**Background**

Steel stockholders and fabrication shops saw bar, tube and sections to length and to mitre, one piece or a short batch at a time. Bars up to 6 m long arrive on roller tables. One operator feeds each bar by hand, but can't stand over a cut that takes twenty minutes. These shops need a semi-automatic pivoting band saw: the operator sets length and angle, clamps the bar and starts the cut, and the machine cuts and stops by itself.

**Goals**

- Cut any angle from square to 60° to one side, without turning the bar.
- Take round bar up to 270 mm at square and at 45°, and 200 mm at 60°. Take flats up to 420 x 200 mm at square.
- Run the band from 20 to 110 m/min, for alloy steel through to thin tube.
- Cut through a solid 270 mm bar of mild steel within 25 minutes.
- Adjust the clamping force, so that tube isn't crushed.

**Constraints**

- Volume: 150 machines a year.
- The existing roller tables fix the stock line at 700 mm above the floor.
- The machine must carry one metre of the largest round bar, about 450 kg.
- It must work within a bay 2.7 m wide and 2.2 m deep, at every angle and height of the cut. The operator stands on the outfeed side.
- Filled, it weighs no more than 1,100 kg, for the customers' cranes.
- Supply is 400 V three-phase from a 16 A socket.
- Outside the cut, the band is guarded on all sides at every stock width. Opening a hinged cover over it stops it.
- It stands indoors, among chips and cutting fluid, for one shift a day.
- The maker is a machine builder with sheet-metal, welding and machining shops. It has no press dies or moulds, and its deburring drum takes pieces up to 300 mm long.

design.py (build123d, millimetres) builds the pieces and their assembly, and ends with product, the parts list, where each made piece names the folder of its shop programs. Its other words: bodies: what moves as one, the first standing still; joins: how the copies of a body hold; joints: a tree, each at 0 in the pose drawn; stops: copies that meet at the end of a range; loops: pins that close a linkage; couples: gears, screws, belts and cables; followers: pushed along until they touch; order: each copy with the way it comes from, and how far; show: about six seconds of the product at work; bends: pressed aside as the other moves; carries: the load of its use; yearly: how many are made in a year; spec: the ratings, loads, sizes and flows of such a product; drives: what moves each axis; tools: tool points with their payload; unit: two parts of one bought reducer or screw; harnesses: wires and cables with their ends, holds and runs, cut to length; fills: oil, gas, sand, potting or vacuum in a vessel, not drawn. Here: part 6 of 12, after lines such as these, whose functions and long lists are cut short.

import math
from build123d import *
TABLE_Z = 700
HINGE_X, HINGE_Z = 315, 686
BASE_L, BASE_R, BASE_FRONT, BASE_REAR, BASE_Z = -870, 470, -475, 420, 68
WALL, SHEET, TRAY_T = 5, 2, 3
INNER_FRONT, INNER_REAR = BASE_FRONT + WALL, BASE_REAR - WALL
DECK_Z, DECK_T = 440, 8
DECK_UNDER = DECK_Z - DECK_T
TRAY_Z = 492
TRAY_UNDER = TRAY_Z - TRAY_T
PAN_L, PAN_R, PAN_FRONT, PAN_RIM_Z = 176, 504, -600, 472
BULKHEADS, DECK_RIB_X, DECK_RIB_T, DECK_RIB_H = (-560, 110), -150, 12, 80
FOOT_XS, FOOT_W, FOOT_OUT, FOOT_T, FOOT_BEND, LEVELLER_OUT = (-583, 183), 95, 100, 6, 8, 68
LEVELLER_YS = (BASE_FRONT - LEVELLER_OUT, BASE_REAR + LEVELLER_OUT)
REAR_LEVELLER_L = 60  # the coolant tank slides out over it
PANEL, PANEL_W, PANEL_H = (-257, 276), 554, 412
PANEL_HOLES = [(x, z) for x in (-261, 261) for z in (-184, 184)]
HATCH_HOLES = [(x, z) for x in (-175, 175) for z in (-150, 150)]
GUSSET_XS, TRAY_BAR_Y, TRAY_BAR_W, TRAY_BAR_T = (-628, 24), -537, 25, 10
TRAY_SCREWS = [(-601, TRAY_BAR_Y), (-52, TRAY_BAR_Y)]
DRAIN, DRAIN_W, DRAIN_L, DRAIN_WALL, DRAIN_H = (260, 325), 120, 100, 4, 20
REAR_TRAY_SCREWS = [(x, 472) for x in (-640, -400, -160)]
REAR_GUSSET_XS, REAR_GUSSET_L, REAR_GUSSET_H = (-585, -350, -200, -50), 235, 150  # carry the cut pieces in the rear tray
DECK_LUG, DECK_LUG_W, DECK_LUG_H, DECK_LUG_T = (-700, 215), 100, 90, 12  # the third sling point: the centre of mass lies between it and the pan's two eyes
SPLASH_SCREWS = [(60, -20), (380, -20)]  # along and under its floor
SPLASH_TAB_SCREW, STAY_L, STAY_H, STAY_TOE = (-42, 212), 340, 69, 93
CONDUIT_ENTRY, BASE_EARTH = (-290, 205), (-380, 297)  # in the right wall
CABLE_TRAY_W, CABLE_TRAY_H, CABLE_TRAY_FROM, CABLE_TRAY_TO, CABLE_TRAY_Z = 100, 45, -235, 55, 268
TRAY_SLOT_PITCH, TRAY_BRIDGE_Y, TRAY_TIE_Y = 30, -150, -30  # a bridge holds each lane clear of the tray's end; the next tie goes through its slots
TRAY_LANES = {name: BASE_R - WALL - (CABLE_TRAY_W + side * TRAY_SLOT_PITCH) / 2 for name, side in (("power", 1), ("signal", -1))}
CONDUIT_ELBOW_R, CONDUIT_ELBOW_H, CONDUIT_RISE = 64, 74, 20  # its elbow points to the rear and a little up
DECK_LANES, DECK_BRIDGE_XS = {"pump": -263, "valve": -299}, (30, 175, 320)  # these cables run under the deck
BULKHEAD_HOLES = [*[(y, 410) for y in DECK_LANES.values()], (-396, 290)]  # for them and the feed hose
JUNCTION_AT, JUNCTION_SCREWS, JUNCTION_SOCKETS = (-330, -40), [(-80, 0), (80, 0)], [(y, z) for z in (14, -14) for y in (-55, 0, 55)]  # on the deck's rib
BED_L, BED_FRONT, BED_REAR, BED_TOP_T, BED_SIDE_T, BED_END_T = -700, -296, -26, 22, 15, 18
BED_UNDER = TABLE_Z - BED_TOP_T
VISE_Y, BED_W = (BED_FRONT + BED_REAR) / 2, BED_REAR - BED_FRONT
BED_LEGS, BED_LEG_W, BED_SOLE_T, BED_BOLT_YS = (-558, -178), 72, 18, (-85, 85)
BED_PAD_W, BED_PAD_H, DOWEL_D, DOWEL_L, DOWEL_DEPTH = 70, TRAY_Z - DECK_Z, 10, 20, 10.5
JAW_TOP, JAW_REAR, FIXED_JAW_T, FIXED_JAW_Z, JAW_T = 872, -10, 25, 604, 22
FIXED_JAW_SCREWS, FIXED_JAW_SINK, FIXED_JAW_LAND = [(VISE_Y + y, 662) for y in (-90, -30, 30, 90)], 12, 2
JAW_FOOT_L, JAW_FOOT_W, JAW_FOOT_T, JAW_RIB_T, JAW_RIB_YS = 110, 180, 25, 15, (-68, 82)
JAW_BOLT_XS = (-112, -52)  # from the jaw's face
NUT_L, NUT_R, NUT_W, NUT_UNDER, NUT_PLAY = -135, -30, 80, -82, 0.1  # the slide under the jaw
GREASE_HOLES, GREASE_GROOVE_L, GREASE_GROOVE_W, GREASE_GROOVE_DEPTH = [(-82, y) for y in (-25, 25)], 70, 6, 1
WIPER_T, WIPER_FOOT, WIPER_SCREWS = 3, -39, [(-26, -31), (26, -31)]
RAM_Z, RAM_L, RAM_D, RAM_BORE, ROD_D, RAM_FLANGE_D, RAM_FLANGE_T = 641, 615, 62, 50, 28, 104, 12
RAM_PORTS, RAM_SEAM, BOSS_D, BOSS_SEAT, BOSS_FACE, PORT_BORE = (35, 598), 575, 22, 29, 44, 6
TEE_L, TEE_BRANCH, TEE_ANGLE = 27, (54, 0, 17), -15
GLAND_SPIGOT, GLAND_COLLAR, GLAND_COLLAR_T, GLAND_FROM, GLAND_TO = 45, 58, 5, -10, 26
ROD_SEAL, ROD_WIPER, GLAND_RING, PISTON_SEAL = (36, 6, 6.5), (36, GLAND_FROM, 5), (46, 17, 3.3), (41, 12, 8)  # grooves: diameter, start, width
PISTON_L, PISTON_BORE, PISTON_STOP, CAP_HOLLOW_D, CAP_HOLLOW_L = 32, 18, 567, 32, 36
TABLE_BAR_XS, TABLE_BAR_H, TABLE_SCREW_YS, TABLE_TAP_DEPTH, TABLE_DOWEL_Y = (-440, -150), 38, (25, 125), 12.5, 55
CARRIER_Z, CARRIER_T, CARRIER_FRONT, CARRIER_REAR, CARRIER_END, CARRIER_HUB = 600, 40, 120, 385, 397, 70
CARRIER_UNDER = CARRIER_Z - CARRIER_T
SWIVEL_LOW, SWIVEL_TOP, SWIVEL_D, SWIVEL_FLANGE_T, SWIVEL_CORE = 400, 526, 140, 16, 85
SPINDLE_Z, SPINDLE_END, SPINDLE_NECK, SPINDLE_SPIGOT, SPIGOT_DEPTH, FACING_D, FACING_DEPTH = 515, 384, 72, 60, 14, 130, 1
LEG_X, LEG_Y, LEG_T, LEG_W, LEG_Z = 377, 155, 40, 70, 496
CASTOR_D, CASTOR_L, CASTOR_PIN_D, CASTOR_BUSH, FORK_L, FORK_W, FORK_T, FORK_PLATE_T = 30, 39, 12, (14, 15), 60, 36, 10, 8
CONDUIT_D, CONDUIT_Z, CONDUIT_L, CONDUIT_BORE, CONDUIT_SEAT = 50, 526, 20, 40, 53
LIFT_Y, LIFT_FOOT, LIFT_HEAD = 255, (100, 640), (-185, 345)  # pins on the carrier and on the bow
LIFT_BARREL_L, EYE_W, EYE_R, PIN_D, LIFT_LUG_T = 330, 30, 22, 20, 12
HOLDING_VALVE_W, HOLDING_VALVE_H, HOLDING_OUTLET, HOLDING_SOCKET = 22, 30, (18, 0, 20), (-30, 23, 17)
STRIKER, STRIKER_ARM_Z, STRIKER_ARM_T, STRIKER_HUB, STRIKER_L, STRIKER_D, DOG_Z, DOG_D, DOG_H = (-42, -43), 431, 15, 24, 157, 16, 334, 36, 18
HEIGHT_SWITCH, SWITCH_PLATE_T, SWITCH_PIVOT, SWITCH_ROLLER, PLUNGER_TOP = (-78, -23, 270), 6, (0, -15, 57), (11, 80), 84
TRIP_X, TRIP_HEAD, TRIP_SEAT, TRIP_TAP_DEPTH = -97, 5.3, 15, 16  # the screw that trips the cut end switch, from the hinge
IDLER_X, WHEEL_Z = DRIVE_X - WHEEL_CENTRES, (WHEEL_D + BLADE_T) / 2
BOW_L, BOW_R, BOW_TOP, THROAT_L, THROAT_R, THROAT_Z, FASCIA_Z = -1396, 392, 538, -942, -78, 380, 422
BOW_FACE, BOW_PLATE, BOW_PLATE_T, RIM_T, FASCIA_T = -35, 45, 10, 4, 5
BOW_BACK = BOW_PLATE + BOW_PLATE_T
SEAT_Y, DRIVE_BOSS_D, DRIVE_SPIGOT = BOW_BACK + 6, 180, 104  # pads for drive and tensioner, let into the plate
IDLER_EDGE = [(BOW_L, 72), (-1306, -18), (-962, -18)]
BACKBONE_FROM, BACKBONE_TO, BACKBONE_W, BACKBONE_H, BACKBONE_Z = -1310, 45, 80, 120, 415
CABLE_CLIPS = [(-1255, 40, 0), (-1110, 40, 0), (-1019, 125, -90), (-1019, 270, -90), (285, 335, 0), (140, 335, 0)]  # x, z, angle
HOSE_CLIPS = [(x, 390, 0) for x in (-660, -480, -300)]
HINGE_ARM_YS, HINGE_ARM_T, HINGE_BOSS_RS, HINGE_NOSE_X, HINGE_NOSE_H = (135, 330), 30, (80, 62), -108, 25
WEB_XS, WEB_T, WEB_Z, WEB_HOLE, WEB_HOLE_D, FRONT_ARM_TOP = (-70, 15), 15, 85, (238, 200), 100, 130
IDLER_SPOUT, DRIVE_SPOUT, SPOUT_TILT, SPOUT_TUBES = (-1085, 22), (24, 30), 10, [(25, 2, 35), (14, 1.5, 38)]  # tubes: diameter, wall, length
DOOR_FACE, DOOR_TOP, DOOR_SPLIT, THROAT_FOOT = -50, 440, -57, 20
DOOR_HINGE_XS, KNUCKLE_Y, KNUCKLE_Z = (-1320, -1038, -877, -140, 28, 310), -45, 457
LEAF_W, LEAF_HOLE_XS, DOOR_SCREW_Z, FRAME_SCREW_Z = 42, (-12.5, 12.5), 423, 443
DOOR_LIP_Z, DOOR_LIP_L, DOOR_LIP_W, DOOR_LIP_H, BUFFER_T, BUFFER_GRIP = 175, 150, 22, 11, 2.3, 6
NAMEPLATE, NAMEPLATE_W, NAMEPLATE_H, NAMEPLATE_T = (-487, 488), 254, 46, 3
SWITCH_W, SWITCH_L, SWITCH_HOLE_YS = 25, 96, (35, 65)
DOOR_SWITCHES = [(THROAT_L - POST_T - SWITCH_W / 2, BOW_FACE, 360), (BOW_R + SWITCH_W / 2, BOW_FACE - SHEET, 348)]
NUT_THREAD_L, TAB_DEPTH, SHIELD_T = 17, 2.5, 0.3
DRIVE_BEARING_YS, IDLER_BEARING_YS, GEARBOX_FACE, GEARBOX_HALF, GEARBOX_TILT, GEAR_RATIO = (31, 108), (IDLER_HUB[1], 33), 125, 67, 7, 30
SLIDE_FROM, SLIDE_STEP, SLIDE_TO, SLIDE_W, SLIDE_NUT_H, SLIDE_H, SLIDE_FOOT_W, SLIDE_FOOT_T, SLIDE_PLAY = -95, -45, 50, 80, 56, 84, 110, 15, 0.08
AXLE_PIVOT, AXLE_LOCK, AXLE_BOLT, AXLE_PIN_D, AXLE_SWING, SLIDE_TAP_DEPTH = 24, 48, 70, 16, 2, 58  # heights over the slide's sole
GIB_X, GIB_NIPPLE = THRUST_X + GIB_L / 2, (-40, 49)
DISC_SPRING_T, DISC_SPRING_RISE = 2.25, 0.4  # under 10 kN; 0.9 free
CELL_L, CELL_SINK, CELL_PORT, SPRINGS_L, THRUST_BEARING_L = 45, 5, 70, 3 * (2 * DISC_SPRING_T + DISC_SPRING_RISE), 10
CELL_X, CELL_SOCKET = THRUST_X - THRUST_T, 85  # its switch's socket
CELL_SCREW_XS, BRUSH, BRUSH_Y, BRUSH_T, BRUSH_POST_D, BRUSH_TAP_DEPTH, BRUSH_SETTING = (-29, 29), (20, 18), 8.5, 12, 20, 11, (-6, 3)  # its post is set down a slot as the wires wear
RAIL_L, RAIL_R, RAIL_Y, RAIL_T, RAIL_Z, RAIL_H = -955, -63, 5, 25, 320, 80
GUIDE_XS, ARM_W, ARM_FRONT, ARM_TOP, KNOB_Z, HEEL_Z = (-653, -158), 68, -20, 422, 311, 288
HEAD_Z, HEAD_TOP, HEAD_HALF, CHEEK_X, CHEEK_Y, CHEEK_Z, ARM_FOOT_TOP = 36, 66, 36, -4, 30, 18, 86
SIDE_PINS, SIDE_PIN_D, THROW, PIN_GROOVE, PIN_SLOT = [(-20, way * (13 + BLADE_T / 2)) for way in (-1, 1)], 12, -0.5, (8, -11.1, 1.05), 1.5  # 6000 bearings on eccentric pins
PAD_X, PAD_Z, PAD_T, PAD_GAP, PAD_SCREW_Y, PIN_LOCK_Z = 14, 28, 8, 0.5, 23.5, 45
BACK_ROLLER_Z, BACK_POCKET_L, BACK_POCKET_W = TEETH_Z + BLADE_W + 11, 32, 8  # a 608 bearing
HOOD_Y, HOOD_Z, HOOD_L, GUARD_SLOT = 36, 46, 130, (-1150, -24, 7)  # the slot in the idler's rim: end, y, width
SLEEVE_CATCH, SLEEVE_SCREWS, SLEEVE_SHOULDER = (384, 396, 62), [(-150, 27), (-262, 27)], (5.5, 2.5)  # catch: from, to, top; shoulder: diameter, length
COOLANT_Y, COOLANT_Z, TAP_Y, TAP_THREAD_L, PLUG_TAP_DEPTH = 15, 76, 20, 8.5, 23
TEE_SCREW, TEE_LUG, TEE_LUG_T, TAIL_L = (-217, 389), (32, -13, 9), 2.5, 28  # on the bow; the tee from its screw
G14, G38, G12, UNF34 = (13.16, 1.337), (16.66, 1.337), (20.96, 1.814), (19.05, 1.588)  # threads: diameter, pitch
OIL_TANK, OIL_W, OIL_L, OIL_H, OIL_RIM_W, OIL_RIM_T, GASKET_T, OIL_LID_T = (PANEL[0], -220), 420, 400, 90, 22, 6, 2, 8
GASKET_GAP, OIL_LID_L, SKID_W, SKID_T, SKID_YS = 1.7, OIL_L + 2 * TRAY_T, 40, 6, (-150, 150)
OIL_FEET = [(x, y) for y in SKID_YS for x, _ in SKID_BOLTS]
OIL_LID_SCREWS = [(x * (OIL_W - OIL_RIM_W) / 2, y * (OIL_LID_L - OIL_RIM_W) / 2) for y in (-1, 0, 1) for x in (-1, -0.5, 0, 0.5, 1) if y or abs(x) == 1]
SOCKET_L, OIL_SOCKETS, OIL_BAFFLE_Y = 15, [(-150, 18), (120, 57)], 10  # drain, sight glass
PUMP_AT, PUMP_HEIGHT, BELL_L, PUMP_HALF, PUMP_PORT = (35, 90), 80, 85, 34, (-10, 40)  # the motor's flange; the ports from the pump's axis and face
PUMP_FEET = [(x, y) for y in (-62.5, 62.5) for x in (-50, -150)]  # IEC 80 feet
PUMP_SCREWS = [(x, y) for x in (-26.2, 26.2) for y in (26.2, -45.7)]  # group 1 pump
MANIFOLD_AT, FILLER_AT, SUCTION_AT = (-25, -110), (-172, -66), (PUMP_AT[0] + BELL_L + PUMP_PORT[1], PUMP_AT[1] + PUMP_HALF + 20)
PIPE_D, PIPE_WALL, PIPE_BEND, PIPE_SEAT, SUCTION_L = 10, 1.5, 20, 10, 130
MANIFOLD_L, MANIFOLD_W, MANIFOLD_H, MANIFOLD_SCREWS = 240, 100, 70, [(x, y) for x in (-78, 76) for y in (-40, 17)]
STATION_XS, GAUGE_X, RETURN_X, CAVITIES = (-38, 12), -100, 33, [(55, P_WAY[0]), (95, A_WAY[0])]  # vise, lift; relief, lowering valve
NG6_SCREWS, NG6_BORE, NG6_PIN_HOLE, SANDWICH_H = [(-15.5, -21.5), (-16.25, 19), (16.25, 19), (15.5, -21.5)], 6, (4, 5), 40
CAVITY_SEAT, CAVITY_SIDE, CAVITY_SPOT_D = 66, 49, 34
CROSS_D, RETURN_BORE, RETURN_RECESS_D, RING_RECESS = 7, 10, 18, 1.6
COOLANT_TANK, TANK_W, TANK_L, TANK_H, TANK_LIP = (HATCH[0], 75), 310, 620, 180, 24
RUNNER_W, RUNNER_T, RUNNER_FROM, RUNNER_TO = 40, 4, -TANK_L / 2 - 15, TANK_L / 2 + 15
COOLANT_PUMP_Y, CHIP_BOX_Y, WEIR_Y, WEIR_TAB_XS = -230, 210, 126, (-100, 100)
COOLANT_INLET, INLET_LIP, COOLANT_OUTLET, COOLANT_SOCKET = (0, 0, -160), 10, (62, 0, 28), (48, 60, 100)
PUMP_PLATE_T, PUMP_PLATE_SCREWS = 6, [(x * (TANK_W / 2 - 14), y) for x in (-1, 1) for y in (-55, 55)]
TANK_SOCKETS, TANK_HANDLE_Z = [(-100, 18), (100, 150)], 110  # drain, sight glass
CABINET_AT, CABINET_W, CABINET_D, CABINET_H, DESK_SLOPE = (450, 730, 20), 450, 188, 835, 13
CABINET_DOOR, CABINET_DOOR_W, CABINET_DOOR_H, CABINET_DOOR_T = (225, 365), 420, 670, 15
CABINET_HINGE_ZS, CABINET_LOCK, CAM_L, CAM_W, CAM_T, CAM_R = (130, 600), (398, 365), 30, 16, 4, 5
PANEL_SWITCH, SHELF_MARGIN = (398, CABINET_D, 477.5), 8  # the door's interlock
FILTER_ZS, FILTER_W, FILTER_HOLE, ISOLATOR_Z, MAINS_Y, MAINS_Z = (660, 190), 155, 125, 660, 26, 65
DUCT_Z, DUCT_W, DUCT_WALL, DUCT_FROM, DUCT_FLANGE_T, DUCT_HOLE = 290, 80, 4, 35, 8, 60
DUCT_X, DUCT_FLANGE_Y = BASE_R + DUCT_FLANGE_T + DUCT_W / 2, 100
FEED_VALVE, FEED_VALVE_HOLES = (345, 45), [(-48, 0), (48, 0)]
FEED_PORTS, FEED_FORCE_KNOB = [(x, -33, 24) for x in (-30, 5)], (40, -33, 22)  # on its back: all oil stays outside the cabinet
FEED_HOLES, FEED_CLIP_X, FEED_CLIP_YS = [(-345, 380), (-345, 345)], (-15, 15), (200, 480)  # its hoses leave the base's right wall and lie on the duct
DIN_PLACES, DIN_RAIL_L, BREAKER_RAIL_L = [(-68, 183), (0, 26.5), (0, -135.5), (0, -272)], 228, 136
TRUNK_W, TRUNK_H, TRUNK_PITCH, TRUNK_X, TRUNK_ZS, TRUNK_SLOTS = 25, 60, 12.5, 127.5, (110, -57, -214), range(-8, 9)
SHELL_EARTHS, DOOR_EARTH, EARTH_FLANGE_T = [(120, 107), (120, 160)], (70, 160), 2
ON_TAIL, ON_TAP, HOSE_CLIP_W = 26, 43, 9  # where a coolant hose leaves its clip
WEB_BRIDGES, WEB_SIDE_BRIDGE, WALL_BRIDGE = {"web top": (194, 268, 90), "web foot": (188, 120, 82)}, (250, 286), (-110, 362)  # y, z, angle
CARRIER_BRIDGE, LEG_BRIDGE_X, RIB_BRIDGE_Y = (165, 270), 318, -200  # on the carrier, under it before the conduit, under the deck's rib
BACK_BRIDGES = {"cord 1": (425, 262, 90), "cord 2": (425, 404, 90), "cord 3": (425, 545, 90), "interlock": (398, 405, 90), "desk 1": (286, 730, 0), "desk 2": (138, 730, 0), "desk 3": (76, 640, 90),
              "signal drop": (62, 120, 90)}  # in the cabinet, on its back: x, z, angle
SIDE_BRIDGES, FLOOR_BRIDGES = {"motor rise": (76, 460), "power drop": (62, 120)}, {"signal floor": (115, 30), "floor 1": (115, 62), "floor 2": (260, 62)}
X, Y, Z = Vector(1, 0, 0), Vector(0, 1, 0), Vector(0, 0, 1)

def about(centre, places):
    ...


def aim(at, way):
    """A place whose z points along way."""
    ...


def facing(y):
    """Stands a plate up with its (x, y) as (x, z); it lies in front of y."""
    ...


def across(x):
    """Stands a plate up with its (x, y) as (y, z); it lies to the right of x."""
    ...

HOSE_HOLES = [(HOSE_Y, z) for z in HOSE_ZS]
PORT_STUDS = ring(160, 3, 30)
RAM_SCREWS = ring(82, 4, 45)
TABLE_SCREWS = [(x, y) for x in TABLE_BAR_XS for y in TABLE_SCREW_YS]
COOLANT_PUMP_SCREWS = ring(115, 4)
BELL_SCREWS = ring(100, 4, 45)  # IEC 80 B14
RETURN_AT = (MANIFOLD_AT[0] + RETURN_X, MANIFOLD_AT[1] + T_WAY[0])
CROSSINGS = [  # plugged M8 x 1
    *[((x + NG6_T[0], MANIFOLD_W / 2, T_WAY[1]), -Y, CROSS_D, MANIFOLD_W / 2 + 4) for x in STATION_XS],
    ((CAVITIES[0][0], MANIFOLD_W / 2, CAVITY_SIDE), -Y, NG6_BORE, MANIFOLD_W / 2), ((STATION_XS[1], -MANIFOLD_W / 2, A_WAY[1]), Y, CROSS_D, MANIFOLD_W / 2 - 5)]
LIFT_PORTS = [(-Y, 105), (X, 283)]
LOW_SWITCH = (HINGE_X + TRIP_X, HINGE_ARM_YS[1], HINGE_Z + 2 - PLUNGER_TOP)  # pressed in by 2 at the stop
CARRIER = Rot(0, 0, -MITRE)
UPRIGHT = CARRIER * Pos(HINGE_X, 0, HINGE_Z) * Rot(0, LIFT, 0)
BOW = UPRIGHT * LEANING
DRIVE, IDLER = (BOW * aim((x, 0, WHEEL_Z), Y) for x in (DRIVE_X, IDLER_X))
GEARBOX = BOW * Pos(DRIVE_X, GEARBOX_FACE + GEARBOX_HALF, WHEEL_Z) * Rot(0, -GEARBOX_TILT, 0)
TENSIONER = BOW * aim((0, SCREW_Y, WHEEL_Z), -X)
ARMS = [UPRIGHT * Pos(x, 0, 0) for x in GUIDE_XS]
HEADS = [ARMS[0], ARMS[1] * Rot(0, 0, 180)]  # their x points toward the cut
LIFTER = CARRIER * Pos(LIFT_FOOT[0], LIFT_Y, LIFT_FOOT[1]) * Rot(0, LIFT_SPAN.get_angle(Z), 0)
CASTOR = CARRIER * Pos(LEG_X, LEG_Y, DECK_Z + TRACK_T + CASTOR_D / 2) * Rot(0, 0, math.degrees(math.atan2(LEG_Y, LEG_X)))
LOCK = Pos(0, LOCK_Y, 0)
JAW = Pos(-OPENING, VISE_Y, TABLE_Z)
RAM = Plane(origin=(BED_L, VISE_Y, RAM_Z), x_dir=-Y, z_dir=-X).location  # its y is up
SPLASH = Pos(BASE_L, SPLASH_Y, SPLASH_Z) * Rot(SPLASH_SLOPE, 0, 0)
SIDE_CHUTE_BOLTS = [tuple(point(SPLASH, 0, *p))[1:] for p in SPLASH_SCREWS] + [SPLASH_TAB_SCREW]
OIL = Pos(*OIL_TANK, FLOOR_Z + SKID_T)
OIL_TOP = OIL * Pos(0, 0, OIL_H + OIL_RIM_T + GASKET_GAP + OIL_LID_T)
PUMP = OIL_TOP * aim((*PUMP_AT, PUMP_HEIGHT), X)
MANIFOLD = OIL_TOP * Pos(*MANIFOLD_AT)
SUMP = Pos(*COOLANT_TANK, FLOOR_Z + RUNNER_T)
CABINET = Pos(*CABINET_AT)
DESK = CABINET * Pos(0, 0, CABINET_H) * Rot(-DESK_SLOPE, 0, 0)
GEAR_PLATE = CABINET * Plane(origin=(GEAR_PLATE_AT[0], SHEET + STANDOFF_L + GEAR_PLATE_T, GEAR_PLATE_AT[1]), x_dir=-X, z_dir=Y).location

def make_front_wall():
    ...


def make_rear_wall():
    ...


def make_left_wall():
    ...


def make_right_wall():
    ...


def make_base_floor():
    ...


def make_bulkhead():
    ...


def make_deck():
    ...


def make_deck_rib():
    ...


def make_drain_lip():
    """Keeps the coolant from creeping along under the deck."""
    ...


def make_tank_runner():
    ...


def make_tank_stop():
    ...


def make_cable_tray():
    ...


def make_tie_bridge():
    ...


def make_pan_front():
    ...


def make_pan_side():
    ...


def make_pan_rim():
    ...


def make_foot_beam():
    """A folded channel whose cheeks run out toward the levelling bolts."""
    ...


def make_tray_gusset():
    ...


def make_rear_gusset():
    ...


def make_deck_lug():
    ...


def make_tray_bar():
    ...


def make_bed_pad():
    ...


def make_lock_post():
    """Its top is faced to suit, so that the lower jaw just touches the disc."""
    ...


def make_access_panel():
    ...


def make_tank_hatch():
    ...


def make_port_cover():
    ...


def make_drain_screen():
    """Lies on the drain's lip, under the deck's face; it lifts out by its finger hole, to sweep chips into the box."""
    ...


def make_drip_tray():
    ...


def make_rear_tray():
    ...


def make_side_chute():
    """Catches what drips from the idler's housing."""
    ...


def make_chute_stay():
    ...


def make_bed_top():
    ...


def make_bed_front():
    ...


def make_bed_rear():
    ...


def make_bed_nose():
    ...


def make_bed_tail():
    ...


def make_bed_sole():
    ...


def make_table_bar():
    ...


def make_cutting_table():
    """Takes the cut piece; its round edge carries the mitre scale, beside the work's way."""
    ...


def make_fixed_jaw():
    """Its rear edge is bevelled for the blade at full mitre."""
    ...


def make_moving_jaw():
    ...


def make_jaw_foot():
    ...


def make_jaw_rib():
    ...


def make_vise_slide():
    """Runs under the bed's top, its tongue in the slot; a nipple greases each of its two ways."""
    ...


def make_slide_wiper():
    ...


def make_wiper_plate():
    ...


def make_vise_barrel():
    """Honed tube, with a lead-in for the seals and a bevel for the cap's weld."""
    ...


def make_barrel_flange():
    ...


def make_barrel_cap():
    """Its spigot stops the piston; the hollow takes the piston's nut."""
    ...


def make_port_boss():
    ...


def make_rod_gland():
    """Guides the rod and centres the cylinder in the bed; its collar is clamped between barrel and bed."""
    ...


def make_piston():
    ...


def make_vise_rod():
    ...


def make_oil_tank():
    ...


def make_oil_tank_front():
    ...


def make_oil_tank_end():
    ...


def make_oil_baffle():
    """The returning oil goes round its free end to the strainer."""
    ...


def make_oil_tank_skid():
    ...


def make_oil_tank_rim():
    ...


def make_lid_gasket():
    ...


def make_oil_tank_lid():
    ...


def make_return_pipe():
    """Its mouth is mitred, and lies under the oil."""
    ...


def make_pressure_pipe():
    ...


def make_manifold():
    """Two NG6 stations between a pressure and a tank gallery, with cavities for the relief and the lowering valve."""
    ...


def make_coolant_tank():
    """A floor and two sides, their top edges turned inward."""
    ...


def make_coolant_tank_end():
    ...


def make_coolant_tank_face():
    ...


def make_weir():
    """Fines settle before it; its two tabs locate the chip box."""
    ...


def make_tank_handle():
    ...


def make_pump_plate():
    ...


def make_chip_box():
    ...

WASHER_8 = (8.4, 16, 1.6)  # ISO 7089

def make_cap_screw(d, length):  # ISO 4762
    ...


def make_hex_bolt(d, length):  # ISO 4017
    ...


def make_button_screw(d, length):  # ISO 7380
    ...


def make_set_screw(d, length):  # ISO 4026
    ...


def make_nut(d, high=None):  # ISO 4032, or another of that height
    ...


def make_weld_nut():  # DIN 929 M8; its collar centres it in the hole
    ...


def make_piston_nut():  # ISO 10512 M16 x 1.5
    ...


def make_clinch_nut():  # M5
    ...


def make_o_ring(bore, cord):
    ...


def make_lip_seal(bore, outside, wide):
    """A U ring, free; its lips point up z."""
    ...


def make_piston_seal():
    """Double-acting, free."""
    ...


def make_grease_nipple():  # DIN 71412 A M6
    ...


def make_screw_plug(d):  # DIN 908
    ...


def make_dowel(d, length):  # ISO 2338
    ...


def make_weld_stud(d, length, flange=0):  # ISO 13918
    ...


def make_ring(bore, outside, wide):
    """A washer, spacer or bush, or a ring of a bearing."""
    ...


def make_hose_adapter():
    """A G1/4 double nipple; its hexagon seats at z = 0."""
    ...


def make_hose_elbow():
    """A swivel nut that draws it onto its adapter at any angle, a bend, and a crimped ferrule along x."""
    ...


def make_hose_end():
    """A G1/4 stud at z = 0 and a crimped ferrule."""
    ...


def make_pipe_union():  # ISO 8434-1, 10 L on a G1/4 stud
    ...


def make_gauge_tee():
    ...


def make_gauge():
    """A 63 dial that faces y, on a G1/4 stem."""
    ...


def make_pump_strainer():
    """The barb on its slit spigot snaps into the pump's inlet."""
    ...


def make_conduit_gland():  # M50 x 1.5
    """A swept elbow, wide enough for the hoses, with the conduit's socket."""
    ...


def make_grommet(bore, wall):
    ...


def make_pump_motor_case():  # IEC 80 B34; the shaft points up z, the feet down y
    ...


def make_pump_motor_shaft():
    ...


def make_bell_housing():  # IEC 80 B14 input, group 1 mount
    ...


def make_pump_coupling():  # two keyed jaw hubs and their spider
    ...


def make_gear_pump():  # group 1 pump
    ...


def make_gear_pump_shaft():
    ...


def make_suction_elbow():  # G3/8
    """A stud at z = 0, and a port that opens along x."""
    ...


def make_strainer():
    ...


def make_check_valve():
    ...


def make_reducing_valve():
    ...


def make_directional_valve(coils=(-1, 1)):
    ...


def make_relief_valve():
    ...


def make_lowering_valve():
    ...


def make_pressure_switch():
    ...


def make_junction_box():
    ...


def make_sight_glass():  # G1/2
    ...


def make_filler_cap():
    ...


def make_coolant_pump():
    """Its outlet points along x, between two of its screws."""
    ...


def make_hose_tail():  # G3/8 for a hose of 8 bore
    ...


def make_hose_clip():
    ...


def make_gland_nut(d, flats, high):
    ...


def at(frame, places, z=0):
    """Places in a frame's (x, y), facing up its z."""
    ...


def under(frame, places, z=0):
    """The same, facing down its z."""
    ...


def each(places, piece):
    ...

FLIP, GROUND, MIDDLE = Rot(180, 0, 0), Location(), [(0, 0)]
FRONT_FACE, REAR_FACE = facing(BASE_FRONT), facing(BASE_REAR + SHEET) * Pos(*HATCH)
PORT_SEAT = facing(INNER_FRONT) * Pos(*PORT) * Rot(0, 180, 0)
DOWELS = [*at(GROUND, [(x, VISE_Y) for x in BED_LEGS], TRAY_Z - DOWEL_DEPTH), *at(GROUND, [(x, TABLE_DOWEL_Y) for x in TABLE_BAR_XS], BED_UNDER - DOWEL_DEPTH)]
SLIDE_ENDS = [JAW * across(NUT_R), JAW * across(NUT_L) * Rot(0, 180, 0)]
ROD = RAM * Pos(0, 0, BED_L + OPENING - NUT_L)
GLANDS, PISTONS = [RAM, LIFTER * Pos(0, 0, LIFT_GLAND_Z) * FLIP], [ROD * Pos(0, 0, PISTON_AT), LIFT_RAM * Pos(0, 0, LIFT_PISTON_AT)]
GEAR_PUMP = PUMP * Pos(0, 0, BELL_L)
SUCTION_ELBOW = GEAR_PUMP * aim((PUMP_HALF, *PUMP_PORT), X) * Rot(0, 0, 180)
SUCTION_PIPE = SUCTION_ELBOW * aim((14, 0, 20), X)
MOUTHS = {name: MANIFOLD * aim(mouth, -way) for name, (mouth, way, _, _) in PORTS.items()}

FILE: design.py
VISE_STACK, LIFT_STACK = ([MANIFOLD * Pos(x, 0, MANIFOLD_H + k * SANDWICH_H) for k in range(n)] for x, n in zip(STATION_XS, (3, 2)))
RELIEF_VALVE, LOWERING_VALVE = (MANIFOLD * Pos(*cavity, CAVITY_SEAT) * Rot(0, 0, angle) for cavity, angle in zip(CAVITIES, (95, 225)))
JUNCTION = across(DECK_RIB_X + DECK_RIB_T) * Pos(JUNCTION_AT[0], DECK_UNDER + JUNCTION_AT[1])
SOCKETS = [*(OIL * aim((x, -OIL_LID_L / 2, z), -Y) for x, z in OIL_SOCKETS), *(SUMP * aim((x, TANK_L / 2 + SHEET, z), Y) for x, z in TANK_SOCKETS)]
RAM_FITTINGS = [Pos(BED_L - z, VISE_Y, RAM_Z - BOSS_FACE) * Rot(0, 0, angle) * FLIP for z, angle in zip(RAM_PORTS, (180, 0))]
LIFT_FITTINGS = [LIFTER * aim(way * BOSS_FACE + Z * z, way) * Rot(0, 0, angle) for (way, z), angle in zip(LIFT_PORTS, (-70, -115))]
ELBOWS = [RAM_FITTINGS[0], RAM_FITTINGS[1] * Pos(0, 0, TEE_L), LIFT_FITTINGS[1], MOUTHS["vise open"] * Rot(0, 0, 180), MOUTHS["lift down"]]
HOSE_ENDS = [MOUTHS["vise shut"], MOUTHS["lift up"], LIFT_FITTINGS[0] * aim(HOLDING_OUTLET, X)]
FEED_ELBOWS = [MOUTHS["feed"], *(DESK * Pos(*FEED_VALVE) * aim(port, -Y) * Rot(0, 0, -90) for port in FEED_PORTS)]
FEED_HOLDS = [[Pos(DUCT_X + x, y, DUCT_Z + DUCT_W / 2) * Rot(0, 0, 90) for y in FEED_CLIP_YS] for x in FEED_CLIP_X]
TEE = RAM_FITTINGS[1] * Rot(0, 0, TEE_ANGLE)
SWIVEL_SEAT = Pos(0, 0, DECK_Z)
SWIVEL_BEARINGS = [CARRIER * Pos(0, 0, SPINDLE_Z) * FLIP, CARRIER * Pos(0, 0, SWIVEL_LOW)]
SWIVEL_NUT = SWIVEL_BEARINGS[1] * FLIP * Pos(0, 0, SHIELD_T)
LEG = CARRIER * across(LEG_X - LEG_T / 2) * Pos(LEG_Y, CONDUIT_Z)
FORK_CHEEKS = [CASTOR * across(x) for x in (-FORK_L / 2, FORK_L / 2 - FORK_T)]
HINGE = CARRIER * Plane(origin=(HINGE_X, 0, HINGE_Z), x_dir=Z, z_dir=Y).location
HINGE_ENDS = [UPRIGHT * facing(HINGE_ARM_YS[0]), UPRIGHT * aim((0, HINGE_ARM_YS[1] + HINGE_ARM_T, 0), Y)]  # both face outward
HINGE_BEARINGS, DRIVE_BEARINGS, IDLER_BEARINGS = ([axis * Pos(0, 0, front), axis * Pos(0, 0, rear) * FLIP] for axis, (front, rear) in (
    (HINGE, (HINGE_ARM_YS[0], HINGE_ARM_YS[1] + HINGE_ARM_T)), (DRIVE, DRIVE_BEARING_YS), (IDLER, IDLER_BEARING_YS)))  # back to back
BEARING_NUTS = [bearing * FLIP for bearing in (*HINGE_BEARINGS, DRIVE_BEARINGS[1], IDLER_BEARINGS[0])]
CAPS = [*HINGE_ENDS, BEARING_NUTS[-1]]
TRIP_SCREW = UPRIGHT * Pos(TRIP_X, HINGE_ARM_YS[1] + HINGE_ARM_T / 2, 0) * FLIP
LUG_FACES = (LIFT_Y - EYE_W / 2 - 0.5, LIFT_Y + EYE_W / 2 + 0.5 + LIFT_LUG_T)
LIFT_PINS = [frame * aim((x, LUG_FACES[0] - LIFT_LUG_T, z), Y) for frame, (x, z) in ((CARRIER, LIFT_FOOT), (UPRIGHT, LIFT_HEAD))]
STRIKER_ARM = LIFTER * Pos(0, 0, STRIKER_ARM_Z) * Rot(0, 0, math.degrees(math.atan2(STRIKER[1], STRIKER[0])))
LIMIT_SWITCHES = [LIFTER * Pos(*HEIGHT_SWITCH), CARRIER * Pos(*LOW_SWITCH) * Rot(0, 0, 180)]
SLIDE_BED, SLIDE = (BOW * aim((x, SEAT_Y, WHEEL_Z), Y) for x in (GIB_X, IDLER_X))
GIBS = [SLIDE_BED * Rot(0, 0, angle) for angle in (0, 180)]
SHAFT_COVER = GEARBOX * aim((0, GEARBOX_HALF, 0), Y)
TRACKING_BOLT, TRACKING_LOCK = (SLIDE * aim((SLIDE_TO, 0, z), X) for z in (AXLE_BOLT, AXLE_LOCK))
DISC_SPRINGS = [TENSIONER * Pos(0, 0, CELL_L - CELL_X + (pair + pair % 2) * SPRINGS_L / 3) * Rot(180 * pair, 0, 0) * Pos(0, 0, (k + pair) % 2 * DISC_SPRING_T) for pair in range(3) for k in range(2)]
BRUSH_AXIS = BOW * aim((BRUSH[0], 0, BRUSH[1]), Y)
SPOUT = BOW * Pos(*IDLER_SPOUT, IDLER_EDGE[1][1]) * Rot(0, -SPOUT_TILT, 0)
BACKBONE = BOW * Pos(0, BOW_BACK, BACKBONE_Z)
CABLE_HOLDS, HOSE_HOLDS = ([BOW * aim((x, BOW_BACK, z), Y) * Rot(0, 0, angle) for x, z, angle in clips] for clips in (CABLE_CLIPS, HOSE_CLIPS))
GUIDE_PINS = [place for head in HEADS for place in at(head, SIDE_PINS, HEAD_Z)]
SIDE_BEARINGS, BACK_BEARINGS = [pin * Pos(THROW, 0, -10) for pin in GUIDE_PINS], [head * aim((PAD_X, -3.5, BACK_ROLLER_Z), Y) for head in HEADS]
TAPS = [arm * Pos(0, TAP_Y, ARM_FOOT_TOP) for arm in ARMS]
LEFT_GUARD = ARMS[0] * Pos(-ARM_W / 2, 0)
SLEEVE_SEATS = at(LEFT_GUARD * facing(HOOD_Y - SHEET), SLEEVE_SCREWS)
HOSE_TEE, TEE_WAYS = BOW * aim((TEE_SCREW[0], BOW_BACK, TEE_SCREW[1]), Y), (X, -X, Y)  # from the pump, to the left and the right tap
TEE_TAILS = [HOSE_TEE * Plane(origin=TEE_LUG, x_dir=way.cross(-Z), z_dir=way).location for way in TEE_WAYS]
RAIL_FACE, NAMEPLATE_SEAT = UPRIGHT * facing(RAIL_Y), BOW * facing(BOW_FACE) * Pos(*NAMEPLATE)
DOOR_OUT, DOOR_IN = BOW * facing(DOOR_FACE), BOW * aim((0, DOOR_FACE, 0), Y)

DOOR_LIPS = [DOOR_IN * Pos(x, -DOOR_LIP_Z, SHEET) * Rot(0, 0, angle) for x, angle in ((THROAT_L - RIM_T / 2, 180), (THROAT_R + RIM_T / 2, 0))]
KNUCKLES = [BOW * Pos(x, KNUCKLE_Y, KNUCKLE_Z) for x in DOOR_HINGE_XS]
LEAF_XS = [x + u for x in DOOR_HINGE_XS for u in LEAF_HOLE_XS]
SWITCH_TAB = DOOR_OUT * Pos(DOOR_SWITCHES[1][0], DOOR_SWITCHES[1][2])
PUMP_PLATE = SUMP * Pos(0, COOLANT_PUMP_Y, TANK_H)
COOLANT_PUMP = PUMP_PLATE * Pos(0, 0, PUMP_PLATE_T) * Rot(0, 0, 225)
HOSE_TAIL = COOLANT_PUMP * aim(COOLANT_OUTLET, X)
CONDUIT_GLAND = across(BASE_R) * Pos(*CONDUIT_ENTRY) * Rot(0, 0, CONDUIT_RISE)
DUCT_FLANGES = [across(BASE_R) * Pos(DUCT_FLANGE_Y, DUCT_Z), facing(CABINET_AT[1]) * Pos(DUCT_X, DUCT_Z)]
CABINET_FACE = CABINET * facing(CABINET_D + CABINET_DOOR_T)
DOOR_LOCK = CABINET_FACE * Pos(*CABINET_LOCK)
SWITCH_SHELF = CABINET * Pos(*PANEL_SWITCH) * Pos(0, 0, -SWITCH_W / 2) * Rot(0, 0, 180)
INTERLOCKS = [*(BOW * Pos(*p) for p in DOOR_SWITCHES), SWITCH_SHELF * Pos(0, 0, SWITCH_W / 2) * Rot(0, -90, 0)]
ISOLATOR = CABINET * aim((CABINET_W, CABINET_D / 2, ISOLATOR_Z), X)
MAINS = CABINET * aim((CABINET_W, MAINS_Y, MAINS_Z), X)
MAINS_PLUG = CABINET * aim((130, -380, 30 - CABINET_AT[2]), -Y)  # lies on the floor
DIN_RAILS = at(GEAR_PLATE, DIN_PLACES)
TRUNKS, TRUNK_SPAN = at(GEAR_PLATE, [(0, z) for z in TRUNK_ZS]), (TRUNK_W / 2 - TRUNK_X, TRUNK_X - TRUNK_W / 2)
TRUNK_RISERS, RISER_SPAN = [GEAR_PLATE * Pos(x, 0) * Rot(0, 0, 90) for x in (-TRUNK_X, TRUNK_X)], (TRUNK_ZS[-1] - TRUNK_W / 2, TRUNK_ZS[0] + TRUNK_W / 2)
TIE_BRIDGES = {  # what each is welded to, and its place
    **{name: ("Hinge web-1", UPRIGHT * aim((WEB_XS[0], y, z), -X) * Rot(0, 0, -angle)) for name, (y, z, angle) in WEB_BRIDGES.items()},
    "web side": ("Hinge web-2", UPRIGHT * across(WEB_XS[1] + WEB_T) * Pos(*WEB_SIDE_BRIDGE) * Rot(0, 0, 90)),
    "carrier": ("Carrier-1", CARRIER * Pos(*CARRIER_BRIDGE, CARRIER_Z) * Rot(0, 0, 90)), "leg": ("Carrier-1", CARRIER * Pos(LEG_BRIDGE_X, LEG_Y, CARRIER_UNDER) * FLIP),
    "rib": ("Deck rib-1", Pos(DECK_RIB_X + DECK_RIB_T / 2, RIB_BRIDGE_Y, DECK_UNDER - DECK_RIB_H) * FLIP * Rot(0, 0, 90)), "right wall": ("Right wall-1", across(BASE_R) * Pos(*WALL_BRIDGE)),
    **{f"{lane} tray 1": ("Cable tray-1", Pos(x, TRAY_BRIDGE_Y, CABLE_TRAY_Z + SHEET) * Rot(0, 0, 90)) for lane, x in TRAY_LANES.items()},
    **{f"{lane} deck {k}": ("Deck-1", Pos(x, y, DECK_UNDER) * FLIP) for lane, y in DECK_LANES.items() for k, x in enumerate(DECK_BRIDGE_XS, 1)},
    **{name: ("Cabinet shell-1", CABINET * aim((x, SHEET, z), Y) * Rot(0, 0, angle)) for name, (x, z, angle) in BACK_BRIDGES.items()},
    **{name: ("Cabinet shell-1", CABINET * across(SHEET) * Pos(*place) * Rot(0, 0, 90)) for name, place in SIDE_BRIDGES.items()},
    **{name: ("Cabinet floor-1", CABINET * Pos(*place, RIM_T)) for name, place in FLOOR_BRIDGES.items()}}
BRIDGE_COPIES = {name: f"Tie bridge-{k}" for k, name in enumerate(TIE_BRIDGES, 1)}
EARTH_STUDS = [wall * Pos(0, 0, EARTH_FLANGE_T) for wall in (aim((BASE_R - WALL, *BASE_EARTH), -X), *(CABINET * aim((SHEET, *p), X) * Rot(0, 0, angle) for p, angle in zip(SHELL_EARTHS, (180, 90))),
                                                              CABINET_FACE * Pos(*DOOR_EARTH, SHEET) * Rot(0, 0, 90))]

if __name__ == "__main__":
    assembly = Compound(children=[
        facing(INNER_FRONT) * make_front_wall(),  # Front wall-1
        facing(BASE_REAR) * make_rear_wall(),  # Rear wall-1
        across(BASE_L) * make_left_wall(),  # Left wall-1
        across(BASE_R - WALL) * make_right_wall(),  # Right wall-1
        Pos(0, 0, BASE_Z) * make_base_floor(),  # Base floor-1
        *each([across(x) for x in BULKHEADS], make_bulkhead()),  # Bulkhead
        Pos(0, 0, DECK_UNDER) * make_deck(),  # Deck-1
        across(DECK_RIB_X) * Pos(0, DECK_UNDER) * make_deck_rib(),  # Deck rib-1
        Pos(*DRAIN, DECK_Z - DECK_T / 2) * make_drain_lip(),  # Drain lip-1
        *each([SUMP * Rot(0, 0, angle) * Pos(-TANK_W / 2 - 1 - RUNNER_T, 0, -RUNNER_T) for angle in (0, 180)], make_tank_runner()),  # Tank runner
        SUMP * Pos(0, -TANK_L / 2 - SHEET, -RUNNER_T) * make_tank_stop(),  # Tank stop-1
        Pos(BASE_R - WALL, 0, CABLE_TRAY_Z) * make_cable_tray(),  # Cable tray-1
        *each([place for _, place in TIE_BRIDGES.values()], make_tie_bridge()),  # Tie bridge
        facing(PAN_FRONT + WALL) * make_pan_front(),  # Pan front-1
        across(PAN_L - WALL) * make_pan_side(),  # Pan side-1
        across(PAN_R - WALL) * make_pan_rim(),  # Pan rim-1
        *each([Pos(x, 0, 0) for x in FOOT_XS], make_foot_beam()),  # Foot beam
        *each([Pos(x, y, FOOT_T) for x in FOOT_XS for y in LEVELLER_YS], make_nut(16, 13)),  # Levelling nut
        *each([Pos(x, LEVELLER_YS[0], 80) for x in FOOT_XS], make_hex_bolt(16, 80)),  # Levelling bolt
        *each([Pos(x, LEVELLER_YS[1], REAR_LEVELLER_L) for x in FOOT_XS], make_hex_bolt(16, REAR_LEVELLER_L)),  # Rear levelling bolt
        *each([across(x) for x in GUSSET_XS], make_tray_gusset()),  # Tray gusset
        *each([across(x) for x in REAR_GUSSET_XS], make_rear_gusset()),  # Rear gusset
        across(DECK_LUG[0]) * Pos(DECK_LUG[1], DECK_Z) * make_deck_lug(),  # Deck lug-1
        Pos(0, TRAY_BAR_Y, TRAY_UNDER - TRAY_BAR_T) * make_tray_bar(),  # Tray bar-1
        *each([Pos(x, VISE_Y, DECK_Z) for x in BED_LEGS], make_bed_pad()),  # Bed pad
        LOCK * Pos(0, 0, DECK_Z) * make_lock_post(),  # Lock post-1
        FRONT_FACE * Pos(*PANEL) * make_access_panel(),  # Access panel-1
        *each(at(FRONT_FACE, about(PANEL, PANEL_HOLES), SHEET), make_button_screw(5, 10)),  # Button screw M5x10
        REAR_FACE * make_tank_hatch(),  # Tank hatch-1
        *each(under(REAR_FACE, HATCH_HOLES), make_button_screw(5, 10)),  # Button screw M5x10
        PORT_SEAT * make_port_cover(),  # Port cover-1
        *each(at(PORT_SEAT, PORT_STUDS), make_weld_stud(8, 12)),  # Port stud
        *each(at(PORT_SEAT, PORT_STUDS, SHEET), make_nut(8)),  # Nut M8
        Pos(*DRAIN, DECK_Z - DECK_T / 2) * make_drain_screen(),  # Drain screen-1
        Pos(0, 0, TRAY_UNDER) * make_drip_tray(),  # Drip tray-1
        *each(at(GROUND, TRAY_SCREWS, TRAY_Z), make_ring(8.4, 30, 1.5)),  # Tray washer
        *each(at(GROUND, TRAY_SCREWS, TRAY_Z + 1.5), make_button_screw(8, 16)),  # Tray screw
        Pos(0, 0, TRAY_Z + TRAY_T) * make_rear_tray(),  # Rear tray-1
        *each(at(facing(INNER_REAR - TRAY_T), REAR_TRAY_SCREWS), make_button_screw(5, 10)),  # Button screw M5x10
        SPLASH * make_side_chute(),  # Side chute-1
        SPLASH * facing(100) * make_chute_stay(),  # Chute stay-1
        *each([*under(SPLASH * across(-SHEET), SPLASH_SCREWS), *under(across(BASE_L - SHEET), [SPLASH_TAB_SCREW])], make_hex_bolt(8, 16)),  # Hex bolt M8x16
        *each(at(across(BASE_L + WALL), SIDE_CHUTE_BOLTS), make_weld_nut()),  # Weld nut M8
        *each(at(across(BASE_L), HOSE_HOLES), make_grommet(13, WALL)),  # Wall grommet
        *each(at(across(BULKHEADS[1]), BULKHEAD_HOLES), make_grommet(13, WALL)),  # Wall grommet
        CONDUIT_GLAND * make_conduit_gland(),  # Conduit gland-1
        CONDUIT_GLAND * Pos(0, 0, -WALL) * FLIP * make_gland_nut(50, 60, 7),  # Conduit nut-1
        *each(EARTH_STUDS, make_weld_stud(6, 12, EARTH_FLANGE_T)),  # Earth stud
        *each([place * Pos(0, 0, 1) for place in EARTH_STUDS], make_ring(6.4, 11, 0.7)),  # Earth washer
        *each([place * Pos(0, 0, 1.7) for place in EARTH_STUDS], make_nut(6)),  # Nut M6

        OIL * make_oil_tank(),  # Oil tank-1
        OIL * facing(-OIL_L / 2) * make_oil_tank_front(),  # Oil tank front-1
        OIL * facing(OIL_LID_L / 2) * make_oil_tank_end(),  # Oil tank end-1
        OIL * facing(OIL_BAFFLE_Y) * make_oil_baffle(),  # Oil baffle-1
        *each(at(OIL, [(0, y) for y in SKID_YS]), make_oil_tank_skid()),  # Oil tank skid
        *each(at(OIL, OIL_FEET), make_hex_bolt(8, 20)),  # Hex bolt M8x20
        *each(under(OIL, OIL_FEET, -SKID_T - WALL), make_weld_nut()),  # Weld nut M8
        OIL * Pos(0, 0, OIL_H) * make_oil_tank_rim(),  # Oil tank rim-1
        OIL * Pos(0, 0, OIL_H + OIL_RIM_T) * make_lid_gasket(),  # Lid gasket-1
        OIL_TOP * Pos(0, 0, -OIL_LID_T) * make_oil_tank_lid(),  # Oil tank lid-1
        *each(at(OIL_TOP, OIL_LID_SCREWS), make_cap_screw(6, 16)),  # Socket screw M6x16
        *each(SOCKETS, make_ring(G12[0], 27, SOCKET_L)),  # Tank socket
        *each([socket * Pos(0, 0, SOCKET_L) for socket in SOCKETS[::2]], make_screw_plug(G12[0])),  # Drain plug
        *each([socket * Pos(0, 0, SOCKET_L) for socket in SOCKETS[1::2]], make_sight_glass()),  # Sight glass
        OIL_TOP * Pos(*FILLER_AT) * make_filler_cap(),  # Filler cap-1
        OIL_TOP * Pos(*RETURN_AT, -OIL_LID_T) * make_return_pipe(),  # Return pipe-1
        PUMP * make_pump_motor_case(),  # Pump motor case-1
        PUMP * make_pump_motor_shaft(),  # Pump motor shaft-1
        *each(at(OIL_TOP, about(PUMP_AT, PUMP_FEET), 8), make_hex_bolt(8, 16)),  # Hex bolt M8x16
        PUMP * make_pump_coupling(),  # Pump coupling-1
        PUMP * make_bell_housing(),  # Bell housing-1
        *each(at(PUMP, BELL_SCREWS, 10), make_cap_screw(6, 20)),  # Socket screw M6x20
        GEAR_PUMP * make_gear_pump(),  # Gear pump-1
        GEAR_PUMP * make_gear_pump_shaft(),  # Gear pump shaft-1
        *each(at(GEAR_PUMP, PUMP_SCREWS, 12), make_cap_screw(6, 20)),  # Socket screw M6x20
        SUCTION_ELBOW * make_suction_elbow(),  # Suction elbow-1
        SUCTION_PIPE * make_ring(12, G38[0], SUCTION_L),  # Suction pipe-1
        OIL_TOP * Pos(*SUCTION_AT) * FLIP * make_grommet(G38[0] - 0.8, OIL_LID_T),  # Suction grommet-1
        SUCTION_PIPE * Pos(0, 0, SUCTION_L - 10) * FLIP * make_strainer(),  # Strainer-1
        *each([GEAR_PUMP * aim((-PUMP_HALF, *PUMP_PORT), -X), MOUTHS["pump"]], make_pipe_union()),  # Pipe union
        OIL_TOP * make_pressure_pipe(),  # Pressure pipe-1
        MANIFOLD * make_manifold(),  # Manifold-1
        *each(at(MANIFOLD, MANIFOLD_SCREWS, MANIFOLD_H), make_cap_screw(8, 80)),  # Manifold screw
        OIL_TOP * Pos(*RETURN_AT, RING_RECESS / 2) * make_o_ring(14, 2),  # Return O-ring-1
        *each([MOUTHS["pump end"], MOUTHS["tank end"]], make_screw_plug(G14[0])),  # Gallery plug
        *each([MANIFOLD * aim(mouth, -way) for mouth, way, _, _ in CROSSINGS], make_set_screw(8, 8)),  # Crossing plug
        *each([VISE_STACK[0], LIFT_STACK[0]], make_check_valve()),  # Check valve
        VISE_STACK[1] * make_reducing_valve(),  # Reducing valve-1
        VISE_STACK[-1] * make_directional_valve(),  # Directional valve-1
        LIFT_STACK[-1] * make_directional_valve([1]),  # Lift valve-1
        *each(at(VISE_STACK[-1], NG6_SCREWS, SANDWICH_H), make_cap_screw(5, 130)),  # Vise valve screw
        *each(at(LIFT_STACK[-1], NG6_SCREWS, SANDWICH_H), make_cap_screw(5, 90)),  # Lift valve screw
        RELIEF_VALVE * make_relief_valve(),  # Relief valve-1
        LOWERING_VALVE * make_lowering_valve(),  # Lowering valve-1
        MOUTHS["gauge"] * Rot(0, 0, 180) * make_gauge(),  # Pressure gauge
        MOUTHS["switch"] * make_pressure_switch(),  # Pressure switch-1
        *each([*HOSE_ENDS, MOUTHS["feed return"]], make_hose_end()),  # Hose end
        *each(FEED_ELBOWS, make_hose_elbow()),  # Hose elbow
        JUNCTION * make_junction_box(),  # Junction box-1
        *each(at(JUNCTION, JUNCTION_SCREWS, 4), make_cap_screw(5, 20)),  # Socket screw M5x20

        SUMP * make_coolant_tank(),  # Coolant tank-1
        SUMP * facing(-TANK_L / 2) * make_coolant_tank_end(),  # Coolant tank end-1
        SUMP * facing(TANK_L / 2 + SHEET) * make_coolant_tank_face(),  # Coolant tank face-1
        SUMP * facing(WEIR_Y) * make_weir(),  # Weir-1
        SUMP * aim((0, TANK_L / 2 + SHEET, TANK_HANDLE_Z), Y) * make_tank_handle(),  # Tank handle-1
        PUMP_PLATE * make_pump_plate(),  # Pump plate-1
        *each(under(PUMP_PLATE, PUMP_PLATE_SCREWS, -SHEET), make_clinch_nut()),  # Clinch nut
        *each(at(PUMP_PLATE, PUMP_PLATE_SCREWS, PUMP_PLATE_T), make_button_screw(5, 10)),  # Button screw M5x10
        COOLANT_PUMP * make_coolant_pump(),  # Coolant pump-1
        *each(at(PUMP_PLATE, COOLANT_PUMP_SCREWS, PUMP_PLATE_T + 8), make_cap_screw(6, 16)),  # Socket screw M6x16
        HOSE_TAIL * make_hose_tail(),  # Hose tail-1
        *each([tail * Pos(0, 0, ON_TAIL - HOSE_CLIP_W) for tail in (HOSE_TAIL, *TEE_TAILS)] + [tap * Pos(0, 0, ON_TAP - HOSE_CLIP_W) for tap in TAPS], make_hose_clip()),  # Hose clip
        COOLANT_PUMP * Pos(*COOLANT_INLET) * make_pump_strainer(),  # Inlet strainer-1
        SUMP * Pos(0, CHIP_BOX_Y, TANK_H) * make_chip_box(),  # Chip box-1

        Pos(0, VISE_Y, BED_UNDER) * make_bed_top(),  # Bed top-1
        facing(BED_FRONT + BED_SIDE_T) * make_bed_front(),  # Bed front-1
        facing(BED_REAR) * make_bed_rear(),  # Bed rear-1
        across(BED_L) * Pos(VISE_Y, RAM_Z) * make_bed_nose(),  # Bed nose-1
        across(-BED_END_T) * make_bed_tail(),  # Bed tail-1
        *each([Pos(x, VISE_Y, TRAY_Z) for x in BED_LEGS], make_bed_sole()),  # Bed sole
        *each([Pos(x, VISE_Y + y, TRAY_Z + BED_SOLE_T) for x in BED_LEGS for y in BED_BOLT_YS], make_hex_bolt(12, 40)),  # Bed bolt
        *each([Pos(x, 0, BED_UNDER - TABLE_BAR_H) for x in TABLE_BAR_XS], make_table_bar()),  # Table bar
        Pos(0, 0, BED_UNDER) * make_cutting_table(),  # Cutting table-1
        *each(DOWELS, make_dowel(DOWEL_D, DOWEL_L)),  # Dowel
        *each(under(GROUND, TABLE_SCREWS, BED_UNDER - TABLE_BAR_H), make_ring(*WASHER_8)),  # Washer M8
        *each(under(GROUND, TABLE_SCREWS, BED_UNDER - TABLE_BAR_H - WASHER_8[2]), make_cap_screw(8, 50)),  # Table screw
        Pos(0, 0, TABLE_Z) * make_fixed_jaw(),  # Fixed jaw-1
        *each(at(across(FIXED_JAW_T - FIXED_JAW_SINK), FIXED_JAW_SCREWS), make_cap_screw(12, 30)),  # Socket screw M12x30
        JAW * across(-JAW_T) * make_moving_jaw(),  # Moving jaw-1
        JAW * make_jaw_foot(),  # Jaw foot-1
        *each([JAW * facing(y + JAW_RIB_T / 2) * Pos(-JAW_T, JAW_FOOT_T) for y in JAW_RIB_YS], make_jaw_rib()),  # Jaw rib
        JAW * make_vise_slide(),  # Vise slide-1
        *each(under(JAW, GREASE_HOLES, NUT_UNDER), make_grease_nipple()),  # Grease nipple
        *each(SLIDE_ENDS, make_slide_wiper()),  # Slide wiper
        *each([end * Pos(0, 0, WIPER_T) for end in SLIDE_ENDS], make_wiper_plate()),  # Wiper plate
        *each([place for end in SLIDE_ENDS for place in at(end, WIPER_SCREWS, WIPER_T + SHEET)], make_cap_screw(4, 12)),  # Wiper screw
        *each([JAW * Pos(x, 0, JAW_FOOT_T) for x in JAW_BOLT_XS], make_ring(13, 24, 2.5)),  # Washer M12
        *each([JAW * Pos(x, 0, JAW_FOOT_T + 2.5) for x in JAW_BOLT_XS], make_cap_screw(12, 50)),  # Jaw screw
        RAM * make_vise_barrel(),  # Vise barrel-1
        RAM * make_barrel_flange(),  # Barrel flange-1
        RAM * make_barrel_cap(),  # Barrel cap-1
        *each(RAM_FITTINGS + LIFT_FITTINGS, make_port_boss()),  # Port boss
        *each(GLANDS, make_rod_gland()),  # Rod gland
        *each([gland * Pos(0, 0, ROD_SEAL[1]) for gland in GLANDS], make_lip_seal(ROD_D, ROD_SEAL[0], 6)),  # Rod seal
        *each([gland * Pos(0, 0, GLAND_FROM + ROD_WIPER[2]) * FLIP for gland in GLANDS], make_lip_seal(ROD_D, ROD_WIPER[0], ROD_WIPER[2])),  # Rod wiper
        *each([gland * Pos(0, 0, GLAND_RING[1] + GLAND_RING[2] / 2) for gland in GLANDS], make_o_ring(GLAND_RING[0], 2.5)),  # Gland O-ring
        ROD * make_vise_rod(),  # Vise rod-1

        ROD * make_nut(20, 10),  # Rod nut-1
        *each(PISTONS, make_piston()),  # Piston
        *each([piston * Pos(0, 0, PISTON_SEAL[1] + 0.75) for piston in PISTONS], make_piston_seal()),  # Piston seal
        *each([piston * Pos(0, 0, RING_RECESS / 2) for piston in PISTONS], make_o_ring(PISTON_BORE, 2)),  # Piston O-ring
        *each([piston * Pos(0, 0, PISTON_L) for piston in PISTONS], make_piston_nut()),  # Piston nut
        *each(at(RAM, RAM_SCREWS, RAM_FLANGE_T), make_cap_screw(8, 30)),  # Socket screw M8x30
        TEE * make_gauge_tee(),  # Gauge tee-1
        *each(ELBOWS + FEED_ELBOWS, make_hose_adapter()),  # Hose adapter
